# Bellows-sealed metering valve, hand-set

## Who needs it
Builders of gas panels, analysers and vacuum lines. They set very small gas or liquid flows by hand, note the reading and return to it later. A leaking or contaminated stem seal spoils their process.

## Goals
- At least 120 readable settings between least and full flow; Cv 0.015 or more fully open.
- Least flow under 20 cm³/min of nitrogen at 0.7 bar. Another valve isolates the line.
- Returning to a reading repeats the flow within 5 % at half travel.
- Settings can be locked against knocks.
- Users will turn it hard against both ends of travel. The metering parts must survive that.
- No more than 50 N at the grip, at full pressure.

## Duty and environment
- Full vacuum to 40 bar indoors; bake-out at 250 °C with up to 20 bar.
- Only metal touches the fluid, and no lubricant does.
- Helium leak to the outside below 1 × 10⁻⁹ mbar·l/s.
- 10,000 full strokes at pressure.
- Seals and moving wetted parts are renewed with the valve's ends still connected.

## Fits
- Inlet and outlet in line: face seal 1/4 male, 9/16-18 UNF, bore 4.6 mm, bead on 7.85 mm and 0.4 mm proud, nose 12.2 mm for 4.8 mm; 15.5 mm clear behind the bead for the nut.
- Port axis 11.2 mm above the mounting base.
- Base: two 10-32 UNF holes, 6.4 mm deep, opposite each other on a 25.4 mm circle, 45° to the port axis.
- Or a panel up to 9.7 mm thick with a 19.6 mm hole.

## Limits
- 65 mm long, 32 mm wide, 150 mm high fully open; 500 g.

## Business
- 3,000 a year. Factory cost under €150, selling at about €450.
- We are a valve and fittings maker with machining, presswork, welding and clean assembly. Suppliers cover castings, forgings, mouldings, sintered parts, springs, heat treatment, plating and standard hardware.

The designer's answer:

## What the pressure does to the stem

I size the valve for 48.2 bar, a fifth above the brief. A bellows of 12.7 mm outside and 8.4 mm inside has a mean diameter of 10.55 mm, so pressure acts on 87 mm² and lifts the stem with 4.82 × 87 = 420 N. The squeezed bellows adds up to 140 N, an estimate, when the valve is shut. The drive must therefore push 560 N. Vacuum pulls the other way with only 9 N.

## A slender needle and a fine thread

The orifice is 1.45 mm and the needle's cone 3° in all. Six turns of a 0.635 mm pitch lift it 3.81 mm, which opens a ring gap of 3.81 × tan 1.5° = 0.10 mm, or 0.42 mm². With a discharge coefficient of 0.75, Cv is 38 × 0.75 × 0.42/645 = 0.019. Twenty-five divisions a turn give 150 settings.

A 6° cone would open the same gap in three turns, leaving 75 settings. A 1.27 mm pitch would need 7.6 mm of lift for six turns, twice the movement for the bellows.

The needle's 4 mm land slides in the body with 0.03 mm of play, just above the orifice. Needle and body are 316, so the needle has hard chrome against galling.

## Six turns that must not twist the bellows

A needle fixed to the screw would turn the bellows with it. A keyed stem inside a turning nut avoids that, but the handle would not rise, and turns would need a separate counter. I let the screw turn and rise, and put a 6 mm ball between it and the stem. At a friction of 0.1 the ball passes on 560 × 0.1 × 1.55/0.86 = 100 N·mm. In the bellows' 0.27 mm wall that is about 3 MPa of shear.

The bellows stays shorter than its free 41 mm, so it keeps the stem against the ball and the thread's slack on one side. At the opening stop it still pushes with an estimated 25 N against 9 N of vacuum. Two pins lie 0.25 mm clear in a groove of the stem's head and pull it if it sticks.

## Thirty folds, with the fluid inside

The bellows works between 39.7 and 35.6 mm. Shut, each fold has closed by 5.4/30 = 0.18 mm. Fifteen folds would double that and the bending stress. Sixty would add about 41 mm and take the valve to 177 mm, over the height limit. Three plies of 0.09 mm bend with about a third of the stress of one 0.27 mm wall.

Fluid outside the bellows would steady it, but would fill the space out to the 13.5 mm bonnet bore: about 2.1 cm³ to purge, against 1.3 cm³ inside. I put it inside and accept that a long bellows tends to bow under pressure. The 8.2 mm stem guides it, 0.1 mm clear all round.

A stack of welded discs needs a seam at every fold. The cost aim decides for a formed 316L bellows, with one weld at each end.

## A joint that opens in the line

The bellows' lower end is welded to a ring, whose sleeve takes it 6.6 mm down into the body's neck. Stem, bellows and ring can then be welded, cleaned and leak-tested before they meet any lubricated part.

A nut clamps bonnet, ring and gasket to the neck. At 30 N·m it gives about 8 kN, against 1.1 kN of pressure inside the 17 mm gasket. The gasket's 0.3 mm lands cover 16 mm² each, so they see 500 MPa and yield into the faces. Silver on the gasket fills fine marks. Body, ring, bonnet and nut are all 316 and expand together during bake-out. The nut is silver-plated so that it doesn't seize.

The bonnet is a 16.7 mm tube. Carrying the 25.4 mm block up round the bellows instead costs 40 g per 10 mm against 6 g for the tube; 30 mm of it would take the valve past 500 g.

## Stops, lock and scale

Closing ends when a bushing on the screw lands on the bonnet's top, before the needle can wedge. At a friction of 0.1, a hard turn of 2 N·m pushes the bushing up the screw with about 2 kN, and its set screw grips with only 0.9 kN. A slip would shift the zero and could wedge the needle, so a 1/4-28 nut on the screw's top end backs the bushing. The push puts about 100 MPa on the root of the screw's thread there. Opening ends half a turn past the sixth, when the screw's cup meets a cone in the bonnet.

The handle fits over the bushing and nut with its own screw. It is 25.9 mm across and has to come off to pass a 19.6 mm panel hole; the bushing stays, so the zero stays. A radial screw locks the setting by pressing the screw's journal against its 8.5 mm throat, which has 0.05 mm of play.

## Bar stock at 3,000 a year

Forging or sintering tools would have little to save on pieces this small, so all the solid pieces we make are cut from bar. That asks for round forms, thread reliefs and cross holes with easy access. The body is sawn from flat bar, then turned, milled and drilled; orifice, needle guide and ring register are cut in one holding. Bonnet nut and panel nut come from hexagon bar. The screw is 420, hardened and ground, because it runs in a 316 thread. The bushing is 420 too: in 303, the 14 mm between its set screw and the nut would outgrow the screw by 0.02 mm during bake-out and shift the zero by nearly a division. The handle is 420 to keep its grip on the bushing. The dry barrel is 303, which cuts faster. Ball, spring pins, set screws and the bushing's nut are bought.

## Order of assembly

Weld the bellows to stem and ring, then press in the needle. Press the ball into the stem with 1.5 kN, so that its seat won't sink in use. Put the cup over it, drive in the pins and screw the bonnet down over the screw. Lay the gasket in the body, lower this unit in and tighten the nut while holding the bonnet's round tube in a clamp. Add panel nut, lock screw and barrel. Set the least flow, seat the bushing and tighten its screw to 4 N·m, then the nut above it to 0.8 N·m. That nut presses with about 0.6 kN, less than the set screw's grip. The handle goes on last, with the zeros matched.

## Check against the brief

**Met.** The valve is 56.9 mm long, 28.2 mm wide over the bonnet nut's corners and 135.8 mm high at the opening stop, within 65, 32 and 150 mm. It weighs about 430 g of the 500 g allowed. It has 150 settings, against 120. Ports, base holes and panel fit follow the given sizes; the thickest panel still leaves about 5 mm of full thread for its 3.2 mm nut. Only metal meets the fluid, and all lubricant is outside the bellows. The lock screw bears on the journal at both ends of travel, its axis at least 2.1 mm from the journal's own ends.

**To be tested.** Cv is 0.019 by the sum above, against 0.015. Least flow is set on each valve to 10 to 15 cm³/min at 0.68 bar, where the brief allows 20 at 0.7 bar. Grip force is 31 N at a friction of 0.1 and 44 N at 0.15; the limit is 50 N. Bellows life is estimated at 60,000 strokes as a mean, for the 10,000 asked. At 250 °C, 316 keeps about 65 % of its cold yield strength while the pressure is under half of 48.2 bar, but 40 bar, full vacuum, bake-out and the helium limit all need trials. So do repeatability, the lock's hold against knocks, and hard turning, in which the nut takes the push but the set screw still passes the hand's torque to the screw's flat.

**Partly missed.** On a base-mounted valve the bellows unit comes out with the ends connected. On a panel-mounted one the handle and panel must come off first, because the panel sits on the bonnet nut. The zero is then set again. A question for the buyer: may the panel come off for this work, or must the joint move in front of it, which takes a longer, slimmer neck and a smaller gasket, and means opening the sealed joint whenever a valve is fitted to a panel? The model that follows still has the joint behind the panel, which holds up only valves meant for panels.

**Not costed.** Bar stock, the formed bellows and bought hardware serve the €150 aim. Machining times, welding and suppliers' prices must be added up before release.

**Trade-offs.** If the stem sticks, or near full opening under vacuum once the bellows has settled, it lags by 0.25 mm, ten divisions. At half travel that would be 0.25/1.9 = 13 % of the flow, over the 5 % allowed. This stays open: the bellows needs more preload, or the pins a closer groove. The bellows may rub on the stem inside the wetted space, which could shed particles and wear its inner ply. That is unsettled too: if the stroke trial shows either, the stem needs hard chrome like the needle's. The bonnet has no spanner flats, so service needs a clamp for its tube. The long bellows brings the inner volume to about 2 cm³, an estimate.

design.py (build123d, millimetres) builds the pieces and their assembly, and ends with product, the parts list, where each made piece names the folder of its shop programs. Its other words: bodies: what moves as one, the first standing still; joins: how the copies of a body hold; joints: a tree, each at 0 in the pose drawn; after: joints that move first; holds_by: the pair that keeps a setting, or hand, or load; stops: copies that meet at the end of a range; followers: pushed along until they touch; springs: their two ends; order: each copy with the way it comes from, and how far; show: about six seconds of the product at work; stands: false if it is held, hung or bolted down; mounted: what a wall, door or bench holds; comes_out: pulls right out; yearly: how many are made in a year; spec: the ratings, loads, sizes and flows of such a product; turn: leaves its place by turning; fills: oil, gas, sand, potting or vacuum in a vessel, not drawn.

FILE: design.py
"""Bellows-sealed metering valve with 1/4 in male face seal ends and a micrometer handle."""

from math import cos, radians, sin, tan

from build123d import *


# Unified threads: major diameter, pitch
PORT_THREAD, PORT_PITCH = 14.29, 1.411  # 9/16-18 UNF
PANEL_THREAD, PANEL_PITCH = 19.05, 1.27  # 3/4-20 UNEF, for a 19.6 hole in a panel to 9.7 thick
NECK_THREAD, NECK_PITCH = 22.23, 0.907  # 7/8-28 UN
DRIVE_THREAD, DRIVE_PITCH = 7.94, 0.635  # 5/16-40 UNS
BASE_THREAD, BASE_PITCH = 4.83, 0.794  # 10-32 UNF
STOP_THREAD, STOP_PITCH = 6.35, 0.907  # 1/4-28 UNF
# Socket set screws: major diameter, pitch, length, key
LOCK_SCREW = (3.51, 0.794, 4, 1.59)  # 6-32 x 5/32
BARREL_SCREW = (2.84, 0.635, 3.2, 1.27)
SET_SCREW = (6.35, 0.907, 4.8, 3.18)  # 1/4-28 x 3/16

TURNS, TURNS_OPEN = 6, 4
SPARE = 0.5  # turns before the backstop, so that six remain wherever the zero is set
STROKE, LIFT = (TURNS + SPARE) * DRIVE_PITCH, TURNS_OPEN * DRIVE_PITCH
PLAY, EDGE = 0.05, 0.3  # off the shaft of a slip fit; broken edges
POINT = 118  # drill points, which also form the ball's seats and the backstop
SLOPE = tan(radians(90 - POINT / 2))
MARK = 0.15  # depth of the engraved 90 degree lines

# Body
BLOCK, BLOCK_H, LENGTH, PORT_Z = 25.4, 21, 56.9, 11.2
PORT_D, PORT_DEPTH, NOSE_D, NOSE_L, NOSE_EDGE = 4.6, 9, 12.2, 4.8, 0.5  # face seal 1/4 male
PORT_RELIEF, PORT_ROOT = 2.4, 1.3
BEAD_D, BEAD_H, BEAD_R = 7.85, 0.4, 1  # face seal 1/4 male
ARROW_Z, ARROW_TAIL, ARROW_NECK, ARROW_TIP, ARROW_W, ARROW_HEAD = 13.2, -4, 5.6, 7.8, 1.8, 3.4
NECK_Z, NECK_RELIEF_D, NECK_RELIEF = 29.6, 20.8, 1.6
RECESS_D, RECESS, REGISTER_D, REGISTER = 18.5, 0.4, 15.5, 7.2
GUIDE_D, GUIDE_LEAD, SEAT_Z, ORIFICE_D, ORIFICE_END = 8.5, 0.5, 9.7, 1.45, 4  # the orifice runs on under the needle's tip
PASSAGE_D, INLET_ANGLE, INLET_Z, INLET_PAST = 2.5, 11, 6.2, 1.2  # the inlet passes under the seat
BASE_CIRCLE, BASE_DEPTH, BASE_DRILL, BASE_DRILL_DEPTH = 25.4, 6.4, 4.05, 10
FACE_X = LENGTH / 2 - BEAD_H

# Gasket and weld ring
GASKET_D, GASKET_W, GASKET_T, GASKET_LAND = (RECESS_D + REGISTER_D) / 2, 1, 0.8, 0.3
CRUSH = 0.02  # each narrow land of the gasket yields so far under the nut's 8 kN
FLANGE_D, RING_T, BOSS_D, BOSS_H, PILOT_L = 21.1, 1.6, 15, 1.6, 1.5
SLEEVE_D, SLEEVE_L = 15.1, 7.5  # takes the lower end of the bellows down into the neck
LIP_T, LIP_ROOT_D = 0.5, 11.7  # thin rims that melt together with the bellows' end cuffs

BELLOWS_D, BELLOWS_BORE, BELLOWS_SHUT, BELLOWS_FREE = 12.7, 8.4, 35.6, 41
BELLOWS_PLY, BELLOWS_PLIES, BELLOWS_FOLDS = 0.09, 3, 30

# Stem and needle, from the face where they meet
STEM_D, STEM_FLANGE_T = BELLOWS_BORE - 0.2, 1.2  # the stem keeps the bellows straight under pressure
HEAD_D, HEAD_L, HEAD_SEAT_D, GROOVE_DOWN, GROOVE_R = 6, 5.3, 4.5, 2.4, 1.25  # loose on the pins, so that the cup turns freely
SHANK_D, SHANK_L, SHANK_HOLE, GRIP, VENT_D = 3, 6, 8.5, 0.03, 1
LAND_L, LAND_GAP, LAND_PLAY, VENT_FLAT = 4, 3.2, 0.03, 3.8  # the needle's chromed land guides it just over the seat
TAPER, NEEDLE_IN = 3, 4.7
CHROME = 0.01  # with its hard chrome, the cone just fills the orifice at the closing stop

# Actuator, from the cup's mouth
BALL_D, PIN_D, PIN_L, PIN_WALL, PIN_SLOT, PIN_UP = 6, 2, 10, 0.4, 0.24, 2.5
CUP_D, CUP_H, CUP_BORE, JOURNAL_TO = 12.7, 8.1, 6.1, 18.4  # the journal runs in the bonnet's throat and bears the lock screw
SPINDLE_D, ACTUATOR_L, DRIVE_FROM, DRIVE_TO, FLAT, FLAT_FROM, FLAT_L = 7, 61.5, 20.4, 35.7, 2.3, 38.5, 10
STOP_FROM, STOP_ROOT_D, STOP_RELIEF = 55.3, 5.1, 1.3  # the thread starts inside the bushing, so that the stop nut always reaches it

# Bonnet, from its foot
BONNET_D, PANEL_TO, SHOULDER, LOCK_AT = 16.7, 20.4, 52.2, 44.9
FOOT_T, FOOT_RELIEF_D, FOOT_RELIEF, BONNET_BORE, THROAT_D, THROAT_TO = 2.4, 17.3, 1.9, 13.5, 8.5, 51.5
BONNET_H, SPIGOT_D, SPIGOT_GROOVE_D, SPIGOT_GROOVE = 65.4, 12, 10.8, 3.4

# Nuts
PANEL_Z, NUT_AF, NUT_CORNERS, NUT_H, NUT_COLLAR, NUT_BORE = 36.8, 25.4, 28.2, 15.2, 2.6, 19.4
LEAK_D, LEAK_AT, NUT_TURN = 1.4, 8.4, 69
NUT_THREAD_L, NUT_RELIEF_D, NUT_RELIEF, NUT_CORE_D = 7.4, 22.5, 2, 21.3
PANEL_NUT_AF, PANEL_NUT_CORNERS, PANEL_NUT_T, PANEL_NUT_Z, PANEL_NUT_TURN = 22.2, 25.8, 3.2, 42.6, 29
STOP_NUT_AF, STOP_NUT_CORNERS, STOP_NUT_T = 11.1, 13, 4  # backs the bushing when the valve is shut hard

# Barrel, bushing and handle, each from its lower end
BARREL_D, BARREL_SCREW_AT, BARREL_SCREW_TURN = 17.5, 7.2, 90
ZERO_AT, INDEX_FROM, INDEX_TO, TURN_TICK, ZERO_TICK = 3.9, 0.6, 8.7, (-10, 23), (-30, 23)
BARREL_H, BUSHING_D, BUSHING_H, BUSHING_SCREW_AT, BUSHING_GROOVE_D, BUSHING_GROOVE = 12.2, 16, 20, 6, 15.2, 6.6
HANDLE_D, HANDLE_H, HANDLE_EDGE, KNURL_FROM = 25.9, 44, 0.8, 18.2
KNURL_TO, KNURL_TEETH, KNURL_ROWS, KNURL_DEPTH = HANDLE_H - HANDLE_EDGE, 60, 20, 0.35
SKIRT_D, SKIRT_H, BEVEL_D, BEVEL_H = 22, 16.8, 19.4, 4.4
DIVISIONS, TICK_L = 25, 3
LONG_TICK_L, LONG_EVERY, ZERO_LINE_TO = 4.2, 5, 8.5
SKIRT_BORE, SKIRT_DEPTH, HANDLE_DEPTH, HANDLE_SCREW_AT, HANDLE_SCREW_TURN = 18, 11, 35, 23.5, 216

# Heights in the valve; those of moving pieces with the valve shut
GASKET_Z = NECK_Z - RECESS  # the floor of its recess
RING_Z = GASKET_Z + GASKET_T - 2 * CRUSH
BONNET_Z = RING_Z + RING_T
NUT_Z = PANEL_Z - NUT_H
NUT_SHOULDER = BONNET_Z + FOOT_T - NUT_Z
BARREL_Z = BONNET_Z + SHOULDER
BELLOWS_Z = RING_Z - SLEEVE_L + LIP_T
STEM_Z = SEAT_Z + LAND_GAP + LAND_L
STEM_FLANGE = BELLOWS_Z + BELLOWS_SHUT - STEM_Z
STEM_L = STEM_FLANGE + STEM_FLANGE_T + HEAD_L
BALL_TO_APEX = BALL_D / 2 / sin(radians(POINT / 2))
BALL_Z = STEM_Z + STEM_L - HEAD_SEAT_D / 2 * SLOPE + BALL_TO_APEX
ACTUATOR_Z = STEM_Z + STEM_L - GROOVE_DOWN - PIN_UP
CUP_APEX = BALL_Z + BALL_TO_APEX - ACTUATOR_Z
BACKSTOP_APEX = ACTUATOR_Z + CUP_H + CUP_D / 2 * SLOPE + STROKE - BONNET_Z
SPIGOT_GROOVE_Z = SHOULDER + BARREL_SCREW_AT - SPIGOT_GROOVE / 2
BUSHING_Z = BONNET_Z + BONNET_H
HANDLE_Z = BARREL_Z + ZERO_AT
BUSHING_GROOVE_Z = HANDLE_Z + HANDLE_SCREW_AT - BUSHING_GROOVE / 2 - BUSHING_Z

# Turned outlines as (radius, height), each from the end that is cut first
RAMP = (PORT_THREAD - NOSE_D) / 2
END = [(NOSE_D / 2 - NOSE_EDGE, FACE_X), (NOSE_D / 2, FACE_X - NOSE_EDGE), (NOSE_D / 2, LENGTH / 2 - NOSE_L),
       (PORT_THREAD / 2, LENGTH / 2 - NOSE_L - RAMP), (PORT_THREAD / 2, BLOCK / 2 + PORT_RELIEF + RAMP),
       (NOSE_D / 2, BLOCK / 2 + PORT_RELIEF), (NOSE_D / 2, BLOCK / 2 + PORT_ROOT), (PORT_THREAD / 2, BLOCK / 2)]
NECK = [(NECK_RELIEF_D / 2, NECK_Z), (NECK_THREAD / 2, NECK_Z - 0.7), (NECK_THREAD / 2, BLOCK_H + NECK_RELIEF + 0.8),
        (NECK_RELIEF_D / 2, BLOCK_H + NECK_RELIEF), (NECK_RELIEF_D / 2, BLOCK_H)]
CHAMBER = [(RECESS_D / 2, NECK_Z), (RECESS_D / 2, GASKET_Z), (REGISTER_D / 2, GASKET_Z), (REGISTER_D / 2, GASKET_Z - REGISTER),
           (GUIDE_D / 2 + GUIDE_LEAD, GASKET_Z - REGISTER), (GUIDE_D / 2, GASKET_Z - REGISTER - GUIDE_LEAD), (GUIDE_D / 2, SEAT_Z)]
GASKET_OUT, GASKET_IN = ([((GASKET_D + side * GASKET_LAND) / 2, GASKET_T / 2), ((GASKET_D + side * GASKET_W) / 2, 0),
                          ((GASKET_D + side * GASKET_LAND) / 2, -GASKET_T / 2)] for side in (1, -1))
PILOT_R, BOSS_R = (REGISTER_D - PLAY) / 2, (BOSS_D - PLAY) / 2
RING_BELOW = [(SLEEVE_D / 2 - EDGE, -SLEEVE_L), (SLEEVE_D / 2, EDGE - SLEEVE_L), (SLEEVE_D / 2, -PILOT_L - 0.5), (PILOT_R, -PILOT_L),
              (PILOT_R, 0), (FLANGE_D / 2, 0), (FLANGE_D / 2, RING_T)]
RING_ABOVE = [(BOSS_R - EDGE, RING_T + BOSS_H), (BOSS_R, RING_T + BOSS_H - EDGE), (BOSS_R, RING_T)]
RING_BORE = [(BONNET_BORE / 2, RING_T + BOSS_H), (BONNET_BORE / 2, LIP_T - SLEEVE_L)]
STEM_BELOW = [(STEM_D / 2 - EDGE, 0), (STEM_D / 2, EDGE), (STEM_D / 2, STEM_FLANGE), (BELLOWS_D / 2, STEM_FLANGE),
              (BELLOWS_D / 2, STEM_FLANGE + LIP_T)]
STEM_HEAD = [(HEAD_D / 2 - EDGE, STEM_L), (HEAD_D / 2, STEM_L - EDGE), (HEAD_D / 2, STEM_L - HEAD_L),
             (LIP_ROOT_D / 2, STEM_L - HEAD_L), (LIP_ROOT_D / 2, STEM_FLANGE + LIP_T)]
CONE = [(ORIFICE_D / 2 - CHROME + z * tan(radians(TAPER / 2)), z - LAND_GAP - LAND_L) for z in (-NEEDLE_IN, LAND_GAP)]
LAND_R, SHANK_R = (GUIDE_D - LAND_PLAY) / 2 - CHROME, (SHANK_D + GRIP) / 2
LAND = [(LAND_R - EDGE, -LAND_L), (LAND_R, EDGE - LAND_L), (LAND_R, -EDGE)]
NEEDLE_SHANK = [(SHANK_R - 0.2, SHANK_L), (SHANK_R, SHANK_L - 0.6), (SHANK_R, 0), (LAND_R - EDGE, 0)]
SPINDLE_R, JOURNAL_R = (SPINDLE_D - PLAY) / 2, (THROAT_D - PLAY) / 2
SPINDLE = [(STOP_THREAD / 2 - 0.5, ACTUATOR_L), (STOP_THREAD / 2, ACTUATOR_L - 0.5), (STOP_THREAD / 2, STOP_FROM),
           (STOP_ROOT_D / 2, STOP_FROM - 0.6), (STOP_ROOT_D / 2, STOP_FROM - STOP_RELIEF),
           (SPINDLE_R - EDGE, STOP_FROM - STOP_RELIEF), (SPINDLE_R, STOP_FROM - STOP_RELIEF - EDGE), (SPINDLE_R, DRIVE_TO + 0.5)]
DRIVE = [(DRIVE_THREAD / 2, DRIVE_TO), (DRIVE_THREAD / 2, DRIVE_FROM)]
DRIVE_RELIEF = [(SPINDLE_R, DRIVE_FROM - 0.6), (SPINDLE_R, JOURNAL_TO + EDGE), (JOURNAL_R - EDGE, JOURNAL_TO + EDGE)]
JOURNAL = [(JOURNAL_R, JOURNAL_TO), (JOURNAL_R, CUP_H + (CUP_D / 2 - JOURNAL_R) * SLOPE)]
CUP = [(CUP_D / 2, CUP_H), (CUP_D / 2, 0)]
SPIGOT_R = (SPIGOT_D - PLAY) / 2
BONNET = [(SPIGOT_R - EDGE, BONNET_H), (SPIGOT_R, BONNET_H - EDGE), (SPIGOT_R, SHOULDER), (BONNET_D / 2, SHOULDER),
          (BONNET_D / 2, PANEL_TO + 0.5), (PANEL_THREAD / 2, PANEL_TO - 0.5), (PANEL_THREAD / 2, FOOT_T + FOOT_RELIEF + 0.9),
          (FOOT_RELIEF_D / 2, FOOT_T + FOOT_RELIEF), (FOOT_RELIEF_D / 2, FOOT_T), (FLANGE_D / 2, FOOT_T), (FLANGE_D / 2, 0)]
BONNET_MOUTH = [(BOSS_D / 2 + EDGE, 0), (BOSS_D / 2, EDGE), (BOSS_D / 2, BOSS_H + 0.2), (BONNET_BORE / 2 + EDGE, BOSS_H + 0.2),
                (BONNET_BORE / 2, BOSS_H + 1)]
THROAT = [(THROAT_D / 2 - 0.6, THROAT_TO + 0.8), (THROAT_D / 2, THROAT_TO), (THROAT_D / 2, BACKSTOP_APEX - THROAT_D / 2)]
NUT_BELOW = [(NUT_AF / 2 - 0.9, 0), (NUT_AF / 2 - 0.1, 0.8), (NUT_AF / 2 - 0.1, NUT_COLLAR), (NUT_CORNERS / 2, NUT_COLLAR + 0.9),
             (NUT_CORNERS / 2, NUT_H - 0.4)]
NUT_ABOVE = [(NUT_AF / 2 - 0.1, NUT_H)]
PANEL_NUT = [(PANEL_NUT_AF / 2 + 0.5, PANEL_NUT_T), (PANEL_NUT_CORNERS / 2, PANEL_NUT_T - 0.4), (PANEL_NUT_CORNERS / 2, 0.4),
             (PANEL_NUT_AF / 2 + 0.5, 0)]
STOP_NUT = [(STOP_NUT_AF / 2 + 0.3, STOP_NUT_T), (STOP_NUT_CORNERS / 2, STOP_NUT_T - 0.4), (STOP_NUT_CORNERS / 2, 0.4),
            (STOP_NUT_AF / 2 + 0.3, 0)]
BARREL = [(BARREL_D / 2 - EDGE, 0), (BARREL_D / 2, EDGE), (BARREL_D / 2, BARREL_H)]
BUSHING = [((BUSHING_D - PLAY) / 2 - EDGE, 0), ((BUSHING_D - PLAY) / 2, EDGE), ((BUSHING_D - PLAY) / 2, BUSHING_H)]
HANDLE = [(BEVEL_D / 2, 0), (SKIRT_D / 2, BEVEL_H), (SKIRT_D / 2, SKIRT_H), (HANDLE_D / 2, KNURL_FROM),
          (HANDLE_D / 2, HANDLE_H - HANDLE_EDGE)]
HANDLE_TOP = [(HANDLE_D / 2 - HANDLE_EDGE, HANDLE_H)]
HANDLE_BORE = [(SKIRT_BORE / 2, 0), (SKIRT_BORE / 2, SKIRT_DEPTH), (BUSHING_D / 2, SKIRT_DEPTH + 1), (BUSHING_D / 2, HANDLE_DEPTH)]
ARROW = [(ARROW_TAIL, ARROW_W / 2), (ARROW_NECK, ARROW_W / 2), (ARROW_NECK, ARROW_HEAD / 2), (ARROW_TIP, 0),
         (ARROW_NECK, -ARROW_HEAD / 2), (ARROW_NECK, -ARROW_W / 2), (ARROW_TAIL, -ARROW_W / 2)]
BASE_HOLES = [(s * BASE_CIRCLE / 2 * cos(radians(45)), s * BASE_CIRCLE / 2 * sin(radians(45))) for s in (1, -1)]
UP = (Align.CENTER, Align.CENTER, Align.MIN)


def turned(outline, plane=Plane.XZ, mode=Mode.ADD):
    """Revolves an outline, closed to the axis at both ends, about the plane's upright axis."""
    ends = [(0, z) for r, z in (outline[-1], outline[0]) if r]
    with BuildSketch(plane) as section:
        Polygon(*outline, *ends, align=None)
    revolve(section.sketch, Axis(plane.origin, plane.y_dir), mode=mode)


def drilled(d, mouth, apex):
    """The outline of a hole that ends in the drill's point."""
    return [(d / 2, mouth), (d / 2, apex + d / 2 * SLOPE * (1 if mouth > apex else -1)), (0, apex)]


def groove(root_d, z, width):
    with BuildSketch(Plane.XZ) as section:
        with Locations((root_d / 2, z)):
            Rectangle(root_d, width, align=(Align.MIN, Align.MIN))
    revolve(section.sketch, Axis.Z, mode=Mode.SUBTRACT)


def radial(radius, z, turn=0):
    """A place on a cylinder, so many degrees from the front, with its own z pointing outward."""
    return Rot(0, 0, turn) * Pos(0, -radius, z) * Rot(90, 0, 0)


def cross_hole(d, z, turn=0):
    with Locations(radial(0, z, turn)):
        Cylinder(d / 2, HANDLE_D, align=UP, mode=Mode.SUBTRACT)


def engrave(start, end, normal):
    """A straight V line between two points of a face."""
    way = Vector(end) - Vector(start)
    with BuildSketch(Plane(start, x_dir=normal, z_dir=way)) as vee:
        Polygon((-MARK, 0), (MARK, 2 * MARK), (MARK, -2 * MARK), align=None)
    extrude(vee.sketch, way.length, dir=way, mode=Mode.SUBTRACT)


def make_body():
    with BuildPart() as body:
        Box(BLOCK, BLOCK, BLOCK_H, align=UP)
        chamfer(body.edges().filter_by(Axis.Z) + body.edges().group_by(Axis.Z)[0], EDGE)
        turned(NECK)
        for side in (-1, 1):
            port = Plane((0, 0, PORT_Z), x_dir=(0, -side, 0), z_dir=(0, 0, 1))
            turned(END, port)
            with Locations(Location((side * (LENGTH / 2 - BEAD_R), 0, PORT_Z), (0, 90, 0))):
                Torus(BEAD_D / 2, BEAD_R)
            turned(drilled(PORT_D, LENGTH / 2, FACE_X - PORT_DEPTH - PORT_D / 2 * SLOPE), port, Mode.SUBTRACT)
        turned(CHAMBER, mode=Mode.SUBTRACT)
        turned(drilled(ORIFICE_D, SEAT_Z, ORIFICE_END), mode=Mode.SUBTRACT)
        cross_hole(PASSAGE_D, PORT_Z, 90)
        inlet = Plane((0, 0, INLET_Z), x_dir=(0, 1, 0), z_dir=(sin(radians(INLET_ANGLE)), 0, cos(radians(INLET_ANGLE))))
        turned(drilled(PASSAGE_D, FACE_X, -INLET_PAST - PASSAGE_D / 2 * SLOPE), inlet, Mode.SUBTRACT)
        for x, y in BASE_HOLES:
            turned([(BASE_THREAD / 2, 0), (BASE_THREAD / 2, BASE_DEPTH), *drilled(BASE_DRILL, BASE_DEPTH, BASE_DRILL_DEPTH)],
                   Plane((x, y, 0), x_dir=(1, 0, 0), z_dir=(0, -1, 0)), Mode.SUBTRACT)
        corners = [(x, -BLOCK / 2, ARROW_Z + z) for x, z in ARROW]  # flow arrow
        for start, end in zip(corners, corners[1:] + corners[:1]):
            engrave(start, end, (0, -1, 0))
    return body.part


def make_gasket():
    with BuildPart() as gasket:
        turned(GASKET_OUT)
        turned(GASKET_IN, mode=Mode.SUBTRACT)
    return gasket.part


def make_weld_ring():
    with BuildPart() as ring:
        turned(RING_BELOW + RING_ABOVE[::-1])
        turned(RING_BORE, mode=Mode.SUBTRACT)
        Hole(LIP_ROOT_D / 2)
    return ring.part


def make_bellows():
    with BuildPart() as bellows:
        Cylinder(BELLOWS_D / 2, BELLOWS_SHUT + LIFT, align=UP)
        Hole(BELLOWS_BORE / 2)
    return bellows.part


def make_stem():
    with BuildPart() as stem:
        turned(STEM_BELOW + STEM_HEAD[::-1])
        turned([(HEAD_SEAT_D / 2, STEM_L), (0, STEM_L - HEAD_SEAT_D / 2 * SLOPE)], mode=Mode.SUBTRACT)
        with Locations((0, 0, STEM_L - GROOVE_DOWN)):
            Torus(HEAD_D / 2, GROOVE_R, mode=Mode.SUBTRACT)
        turned(drilled(SHANK_D, 0, SHANK_HOLE), mode=Mode.SUBTRACT)
        cross_hole(VENT_D, SHANK_L + VENT_D)  # vents the needle's socket
    return stem.part


def make_needle():
    with BuildPart() as needle:
        turned(CONE + LAND + NEEDLE_SHANK[::-1])
        with Locations(radial(VENT_FLAT, -LAND_L / 2)):  # vents the bellows
            Box(GUIDE_D, LAND_L, GUIDE_D, align=UP, mode=Mode.SUBTRACT)
    return needle.part


def make_actuator():
    with BuildPart() as actuator:
        turned(SPINDLE + DRIVE + DRIVE_RELIEF + JOURNAL + CUP)
        turned(drilled(CUP_BORE, 0, CUP_APEX), mode=Mode.SUBTRACT)
        with Locations(*[Location((x, 0, PIN_UP), (90, 0, 0)) for x in (-HEAD_D / 2, HEAD_D / 2)]):
            Cylinder(PIN_D / 2, CUP_D, mode=Mode.SUBTRACT)
        with Locations(radial(FLAT, FLAT_FROM + FLAT_L / 2)):
            Box(SPINDLE_D, FLAT_L, SPINDLE_D, align=UP, mode=Mode.SUBTRACT)
    return actuator.part


def make_bonnet():
    with BuildPart() as bonnet:
        turned(BONNET)
        turned(BONNET_MOUTH + drilled(BONNET_BORE, 0, BACKSTOP_APEX)[1:], mode=Mode.SUBTRACT)
        turned(THROAT, mode=Mode.SUBTRACT)
        Hole(DRIVE_THREAD / 2)
        groove(SPIGOT_GROOVE_D, SPIGOT_GROOVE_Z, SPIGOT_GROOVE)  # keeps the barrel screw's burr under the fit
        cross_hole(LOCK_SCREW[0], LOCK_AT)
    return bonnet.part


def make_bonnet_nut():
    with BuildPart() as nut:
        with BuildSketch():
            RegularPolygon(NUT_AF / 2, 6, major_radius=False)
        extrude(amount=NUT_H)
        turned(NUT_BELOW + NUT_ABOVE, mode=Mode.INTERSECT)
        turned([(NECK_THREAD / 2, 0), (NECK_THREAD / 2, NUT_THREAD_L), (NUT_RELIEF_D / 2, NUT_THREAD_L),
                (NUT_RELIEF_D / 2, NUT_THREAD_L + NUT_RELIEF), (NUT_CORE_D / 2, NUT_THREAD_L + NUT_RELIEF),
                (NUT_CORE_D / 2, NUT_SHOULDER)], mode=Mode.SUBTRACT)
        Hole(NUT_BORE / 2)
        cross_hole(LEAK_D, LEAK_AT)  # helium test port
    return nut.part


def make_panel_nut():
    with BuildPart() as nut:
        with BuildSketch():
            RegularPolygon(PANEL_NUT_AF / 2, 6, major_radius=False)
        extrude(amount=PANEL_NUT_T)
        turned(PANEL_NUT, mode=Mode.INTERSECT)
        Hole(PANEL_THREAD / 2)
    return nut.part


def make_stop_nut():
    with BuildPart() as nut:
        with BuildSketch():
            RegularPolygon(STOP_NUT_AF / 2, 6, major_radius=False)
        extrude(amount=STOP_NUT_T)
        turned(STOP_NUT, mode=Mode.INTERSECT)
        Hole(STOP_THREAD / 2)
    return nut.part


def make_barrel():
    r = BARREL_D / 2
    with BuildPart() as barrel:
        turned(BARREL)
        Hole(SPIGOT_D / 2)
        cross_hole(BARREL_SCREW[0], BARREL_SCREW_AT, BARREL_SCREW_TURN)
        engrave((0, -r, INDEX_FROM), (0, -r, INDEX_TO), (0, -1, 0))
        for turn in range(TURNS + 1):  # a tick for each turn, the longest at zero
            start, end = TURN_TICK if turn else ZERO_TICK
            with BuildSketch(Plane.XZ.rotated((0, 0, start - 90))), Locations((r, ZERO_AT + turn * DRIVE_PITCH)):
                Rectangle(MARK * 2**0.5, MARK * 2**0.5, rotation=45)
            revolve(axis=Axis.Z, revolution_arc=end - start, mode=Mode.SUBTRACT)
    return barrel.part


def make_bushing():
    with BuildPart() as bushing:
        turned(BUSHING)
        Hole(SPINDLE_D / 2)
        groove(BUSHING_GROOVE_D, BUSHING_GROOVE_Z, BUSHING_GROOVE)  # keeps the handle screw's burr under the fit
        cross_hole(SET_SCREW[0], BUSHING_SCREW_AT)
    return bushing.part


def tick(k):
    """Both ends of a division on the handle's bevel, and the bevel's normal there."""
    out, lean = Vector(0, -1, 0).rotate(Axis.Z, k * 360 / DIVISIONS), (SKIRT_D - BEVEL_D) / 2 / BEVEL_H
    ends = [out * (BEVEL_D / 2 + z * lean) + (0, 0, z) for z in (-EDGE, TICK_L if k % LONG_EVERY else LONG_TICK_L)]
    return *ends, (out - (0, 0, lean)).normalized()


def make_handle():
    with BuildPart() as handle:
        for row in range(KNURL_ROWS + 1):  # diamond knurl: crests and roots change places from row to row
            with BuildSketch(Plane.XY.offset(KNURL_FROM + row * (KNURL_TO - KNURL_FROM) / KNURL_ROWS)):
                Polygon(*[Vector(HANDLE_D / 2 - KNURL_DEPTH * ((k + row) % 2), 0).rotate(Axis.Z, k * 180 / KNURL_TEETH)
                          for k in range(2 * KNURL_TEETH)], align=None)
        loft(ruled=True)
        turned(HANDLE[:-1])
        turned(HANDLE[-1:] + HANDLE_TOP)
        turned(HANDLE_BORE + [(0, HANDLE_DEPTH + BUSHING_D / 2 * SLOPE)], mode=Mode.SUBTRACT)
        cross_hole(SET_SCREW[0], HANDLE_SCREW_AT, HANDLE_SCREW_TURN)
        for k in range(DIVISIONS):
            engrave(*tick(k))
        engrave((0, -SKIRT_D / 2, BEVEL_H - 1), (0, -SKIRT_D / 2, ZERO_LINE_TO), (0, -1, 0))
    return handle.part


def make_set_screw(d, pitch, length, key, cup=True):
    with BuildPart() as screw:  # its point on z = 0
        turned([(d / 4, 0), (d / 2, d / 4), (d / 2, length - pitch / 2), ((d - pitch) / 2, length)])
        if cup:
            turned([(d / 5, 0), (0, d / 5 * SLOPE)], mode=Mode.SUBTRACT)
        with BuildSketch(Plane.XY.offset(length)):
            RegularPolygon(key / 2, 6, major_radius=False)
        extrude(amount=-length / 2, mode=Mode.SUBTRACT)
    return screw.part


def make_ball():
    with BuildPart() as ball:
        Sphere(BALL_D / 2)
    return ball.part


def make_pin():
    with BuildPart() as pin:
        Cylinder(PIN_D / 2, PIN_L)
        chamfer(pin.edges().filter_by(GeomType.CIRCLE), PIN_WALL / 2)
        Hole(PIN_D / 2 - PIN_WALL)
        with Locations((PIN_D / 2, 0, 0)):  # the slot faces away from the stem
            Box(PIN_D, PIN_SLOT, PIN_L, mode=Mode.SUBTRACT)
    return pin.part


def outward(turn):
    return [sin(radians(turn)), -cos(radians(turn)), 0]


def thread(male, d, pitch, start, end):
    return {"male": male, "d": d, "pitch": pitch, "from": list(start), "to": list(end)}


def axial_thread(male, d, pitch, z0, z1):
    return thread(male, d, pitch, (0, 0, z0), (0, 0, z1))


def cross_thread(screw, bore, outside, z, turn=0):
    return thread(False, *screw[:2], radial(outside / 2, z, turn).position, radial(bore / 2, z, turn).position)


def made(folder, material, finish, *threads):
    return {"folder": folder, "material": "stainless steel " + material, "finish": finish, "threads": list(threads)}


def bought_screw(size, screw):
    return {"bought": f"socket set screw {size}", "material": "alloy steel 42CrMo4", "finish": "blackened steel",
            "threads": [axial_thread(True, *screw[:2], 0, screw[2])]}


if __name__ == "__main__":
    pin, set_screw = make_pin(), make_set_screw(*SET_SCREW)
    assembly = Compound(children=[
        Location() * make_body(),  # Body-1
        Pos(0, 0, (GASKET_Z + RING_Z) / 2) * make_gasket(),  # Gasket-1
        Pos(0, 0, RING_Z) * make_weld_ring(),  # Weld ring-1
        Pos(0, 0, BELLOWS_Z) * make_bellows(),  # Bellows-1
        Pos(0, 0, STEM_Z + LIFT) * make_stem(),  # Stem-1
        Pos(0, 0, STEM_Z + LIFT) * make_needle(),  # Needle-1
        Pos(0, 0, BALL_Z + LIFT) * make_ball(),  # Ball-1
        Pos(0, 0, ACTUATOR_Z + LIFT) * make_actuator(),  # Actuator-1
        *[Rot(0, 0, turn) * Pos(HEAD_D / 2, 0, ACTUATOR_Z + PIN_UP + LIFT) * Rot(90, 0, 0) * pin for turn in (180, 0)],  # Pin
        Pos(0, 0, BONNET_Z) * make_bonnet(),  # Bonnet-1
        Pos(0, 0, NUT_Z) * Rot(0, 0, NUT_TURN) * make_bonnet_nut(),  # Bonnet nut-1
        Pos(0, 0, PANEL_NUT_Z) * Rot(0, 0, PANEL_NUT_TURN) * make_panel_nut(),  # Panel nut-1
        radial(JOURNAL_R, BONNET_Z + LOCK_AT) * make_set_screw(*LOCK_SCREW, cup=False),  # Lock screw-1
        Pos(0, 0, BARREL_Z) * make_barrel(),  # Barrel-1
        radial(SPIGOT_GROOVE_D / 2, BARREL_Z + BARREL_SCREW_AT, BARREL_SCREW_TURN) * make_set_screw(*BARREL_SCREW),  # Barrel screw-1
        Pos(0, 0, BUSHING_Z + LIFT) * make_bushing(),  # Bushing-1
        radial(FLAT, BUSHING_Z + BUSHING_SCREW_AT + LIFT) * set_screw,  # Set screw-1
        Pos(0, 0, BUSHING_Z + BUSHING_H + LIFT) * make_stop_nut(),  # Stop nut-1
        Pos(0, 0, HANDLE_Z + LIFT) * make_handle(),  # Handle-1
        radial(BUSHING_GROOVE_D / 2, HANDLE_Z + HANDLE_SCREW_AT + LIFT, HANDLE_SCREW_TURN) * set_screw,  # Set screw-2
    ])

SHUT, OPEN = -360 * TURNS_OPEN, 360 * (TURNS + SPARE - TURNS_OPEN)
NUT_DOWN, NUT_OFF = (360 * (z - PANEL_NUT_Z) / PANEL_PITCH for z in (PANEL_Z, BONNET_Z + PANEL_TO))
UNLOCKED, LOCK_OFF = 180, 360 * (BONNET_D / 2 - JOURNAL_R) / LOCK_SCREW[1]
ABOVE, BELOW = [0, 0, 1], [0, 0, -1]
PRESSURE = 48.2  # bar to 37 C; 42 at 93 C, 31 at 204 C and 20.6 at 315 C
WETTED = ["Body-1", "Gasket-1", "Weld ring-1", "Bellows-1", "Stem-1", "Needle-1"]
product = {
    "name": "Bellows-sealed metering valve, 1/4 in male face seal",
    "yearly": 3000,
    "pieces": {
        "Body": made("body", "316", "stainless steel", axial_thread(True, NECK_THREAD, NECK_PITCH, NECK_Z, BLOCK_H + NECK_RELIEF),
                     *[thread(True, PORT_THREAD, PORT_PITCH, (s * END[2][1], 0, PORT_Z), (s * END[5][1], 0, PORT_Z)) for s in (-1, 1)],
                     *[thread(False, BASE_THREAD, BASE_PITCH, (x, y, 0), (x, y, BASE_DEPTH)) for x, y in BASE_HOLES]),
        "Gasket": made("gasket", "316", "silver"),
        "Weld ring": made("weld_ring", "316", "stainless steel"),
        "Bellows": made("bellows", "316L", "stainless steel"),
        "Stem": made("stem", "316", "stainless steel"),
        "Needle": made("needle", "316", "chrome"),
        "Actuator": made("actuator", "420", "stainless steel",
                         axial_thread(True, DRIVE_THREAD, DRIVE_PITCH, DRIVE_TO, DRIVE_FROM),
                         axial_thread(True, STOP_THREAD, STOP_PITCH, ACTUATOR_L, STOP_FROM)),
        "Bonnet": made("bonnet", "316", "stainless steel", axial_thread(True, PANEL_THREAD, PANEL_PITCH, PANEL_TO, FOOT_T + FOOT_RELIEF),
                       axial_thread(False, DRIVE_THREAD, DRIVE_PITCH, THROAT_TO, BONNET_H),
                       cross_thread(LOCK_SCREW, THROAT_D, BONNET_D, LOCK_AT)),
        "Bonnet nut": made("bonnet_nut", "316", "matt silver", axial_thread(False, NECK_THREAD, NECK_PITCH, 0, NUT_THREAD_L)),
        "Panel nut": made("panel_nut", "316", "stainless steel", axial_thread(False, PANEL_THREAD, PANEL_PITCH, 0, PANEL_NUT_T)),
        "Barrel": made("barrel", "303", "matt chrome", cross_thread(BARREL_SCREW, SPIGOT_D, BARREL_D, BARREL_SCREW_AT, BARREL_SCREW_TURN)),
        "Bushing": made("bushing", "420", "stainless steel", cross_thread(SET_SCREW, SPINDLE_D, BUSHING_D, BUSHING_SCREW_AT)),
        "Handle": made("handle", "420", "matt chrome", cross_thread(SET_SCREW, BUSHING_D, HANDLE_D, HANDLE_SCREW_AT, HANDLE_SCREW_TURN)),
        "Ball": {"bought": f"BALL {BALL_D}", "material": "stainless steel 420"},
        "Pin": {"bought": f"slotted spring pin ISO 8752 {PIN_D} x {PIN_L}, stainless", "material": "stainless steel 420"},
        "Stop nut": {"bought": "hexagon jam nut 1/4-28, stainless", "material": "stainless steel 316",
                     "threads": [axial_thread(False, STOP_THREAD, STOP_PITCH, 0, STOP_NUT_T)]},
        "Lock screw": bought_screw("6-32 x 5/32, flat point", LOCK_SCREW),
        "Barrel screw": bought_screw("4-40 x 1/8, cup point", BARREL_SCREW),
        "Set screw": bought_screw("1/4-28 x 3/16, cup point", SET_SCREW),
    },
    "bodies": {"frame": ["Body-1"], "lock": ["Lock screw-1"], "panel nut": ["Panel nut-1"], "stem": ["Stem-1", "Needle-1", "Ball-1"],
               "handle": ["Actuator-1", "Pin-1", "Pin-2", "Bushing-1", "Set screw-1", "Stop nut-1", "Handle-1", "Set screw-2"]},
    "joins": [["Needle-1", "Stem-1", "press"], ["Bellows-1", "Weld ring-1", "weld"],
              ["Pin-1", "Actuator-1", "press"], ["Pin-2", "Actuator-1", "press"]],
    # Molybdenum disulfide paste on the drive thread, journal, ball and pins, and under the bonnet nut's shoulder, all outside the bellows
    "fills": [{"in": "Bonnet-1", "of": "grease", "litres": 0.0001}],
    "joints": [
        {"name": "lock", "type": "screw", "on": "frame", "moves": "lock", "at": [0, 0, BONNET_Z + LOCK_AT], "axis": outward(0),
         "pitch": LOCK_SCREW[1], "range": [0, LOCK_OFF], "comes_out": True},
        {"name": "panel", "type": "screw", "on": "frame", "moves": "panel nut", "at": [0, 0, PANEL_NUT_Z], "axis": ABOVE,
         "pitch": PANEL_PITCH, "range": [NUT_DOWN, NUT_OFF], "comes_out": True},
        {"name": "turn", "type": "screw", "on": "frame", "moves": "handle", "at": [0, 0, BUSHING_Z], "axis": ABOVE,
         "pitch": DRIVE_PITCH, "range": [SHUT, OPEN], "after": {"lock": UNLOCKED}, "holds_by": ["Lock screw-1", "Actuator-1"]},
        {"name": "lift", "type": "slide", "on": "frame", "moves": "stem", "at": [0, 0, STEM_Z + LIFT], "axis": ABOVE,
         "range": [-LIFT, STROKE - LIFT]},
    ],
    "stops": [{"joint": "turn", "at": SHUT, "between": ["Bushing-1", "Bonnet-1"]},
              {"joint": "turn", "at": OPEN, "between": ["Actuator-1", "Bonnet-1"]},
              {"joint": "panel", "at": NUT_DOWN, "between": ["Panel nut-1", "Bonnet nut-1"]},
              {"joint": "lock", "at": 0, "between": ["Lock screw-1", "Actuator-1"]}],
    # The bellows' preload, 25 N when new and open, keeps the stem against the ball; the pins, 0.25 clear, pull it if it lags
    "followers": [{"joint": "lift", "between": ["Ball-1", "Actuator-1"], "toward": 1}],
    "springs": [{"copy": "Bellows-1", "from": ["frame", [0, 0, BELLOWS_Z]], "to": ["stem", [0, 0, BELLOWS_Z + BELLOWS_SHUT + LIFT]]}],
    "order": [
        {"group": "insert", "steps": [
            {"put": ["Stem-1"]},
            {"put": ["Bellows-1"], "from": BELOW, "travel": 60},
            {"put": ["Weld ring-1"], "from": BELOW, "travel": 30},
            {"put": ["Needle-1"], "from": BELOW, "travel": 10},
            {"put": ["Ball-1"], "from": ABOVE, "travel": 10},  # pressed home with 1.5 kN, which coins its seat in the stem
            {"put": ["Actuator-1"], "from": ABOVE, "travel": 15},
            {"put": ["Pin-1", "Pin-2"], "from": outward(0), "travel": 15},
            {"put": ["Bonnet-1"], "from": ABOVE, "travel": 100}]},
        {"put": ["Body-1"]},
        {"put": ["Gasket-1"], "from": ABOVE, "travel": 10},
        {"put": ["@insert"], "from": ABOVE, "travel": 30},
        {"put": ["Bonnet nut-1"], "from": ABOVE, "travel": 110},  # 30 N m, with the bonnet held still
        {"put": ["Panel nut-1"], "from": ABOVE, "travel": 90},
        {"put": ["Lock screw-1"], "from": outward(0), "travel": 10},
        {"put": ["Barrel-1"], "from": ABOVE, "travel": 50},
        {"put": ["Barrel screw-1"], "from": outward(BARREL_SCREW_TURN), "travel": 10},
        {"put": ["Bushing-1"], "from": ABOVE, "travel": 30},
        {"put": ["Set screw-1"], "from": outward(0), "travel": 10},  # 4 N m on the dry flat, at the least flow
        {"put": ["Stop nut-1"], "from": ABOVE, "travel": 15},  # 0.8 N m, with the bushing on its stop
        {"put": ["Handle-1"], "from": ABOVE, "travel": 40},
        {"put": ["Set screw-2"], "from": outward(HANDLE_SCREW_TURN), "travel": 10},
    ],
    "show": [{"move": {"lock": UNLOCKED}, "seconds": 0.6}, {"move": {"turn": SHUT}, "seconds": 2}, {"move": {"turn": OPEN}, "seconds": 2.5},
             {"move": {"turn": 0}, "seconds": 1}, {"move": {"lock": 0}, "seconds": 0.6}],
    "stands": False,
    "mounted": ["Body-1"],
    "spec": {
        "size": [LENGTH, None, HANDLE_Z + LIFT + HANDLE_H],
        "mates": [*[["Body-1", "face seal 1/4 male", [s * LENGTH / 2, 0, PORT_Z], [s, 0, 0]] for s in (-1, 1)],
                  ["Body-1", f"PCD {BASE_CIRCLE}"], ["Bonnet-1", "panel hole 19.6"]],
        "wetted": WETTED, "vacuum": WETTED, "meets": ["N2", "Ar", "He"], "bar": PRESSURE, "mbar": 1e-6, "bake_c": 315, "range_c": [-28, 315],
        "loads": [{"in": "Body-1", "bar": PRESSURE}, {"in": "Bellows-1", "bar": PRESSURE}],
        "work": [{"drive": "turn", "by": "hand", "out": "lift", "travel": STROKE, "newtons": 560}],  # pressure and bellows
        "flows": [{"of": "nitrogen", "bar": PRESSURE, "in": [2 - FACE_X, 0, PORT_Z], "out": [FACE_X - 2, 0, PORT_Z],
                   "open": {"turn": OPEN}, "shut": {"turn": SHUT}}],  # the stop is set to leave 10 to 15 cm3/min at 0.68 bar
    },
}
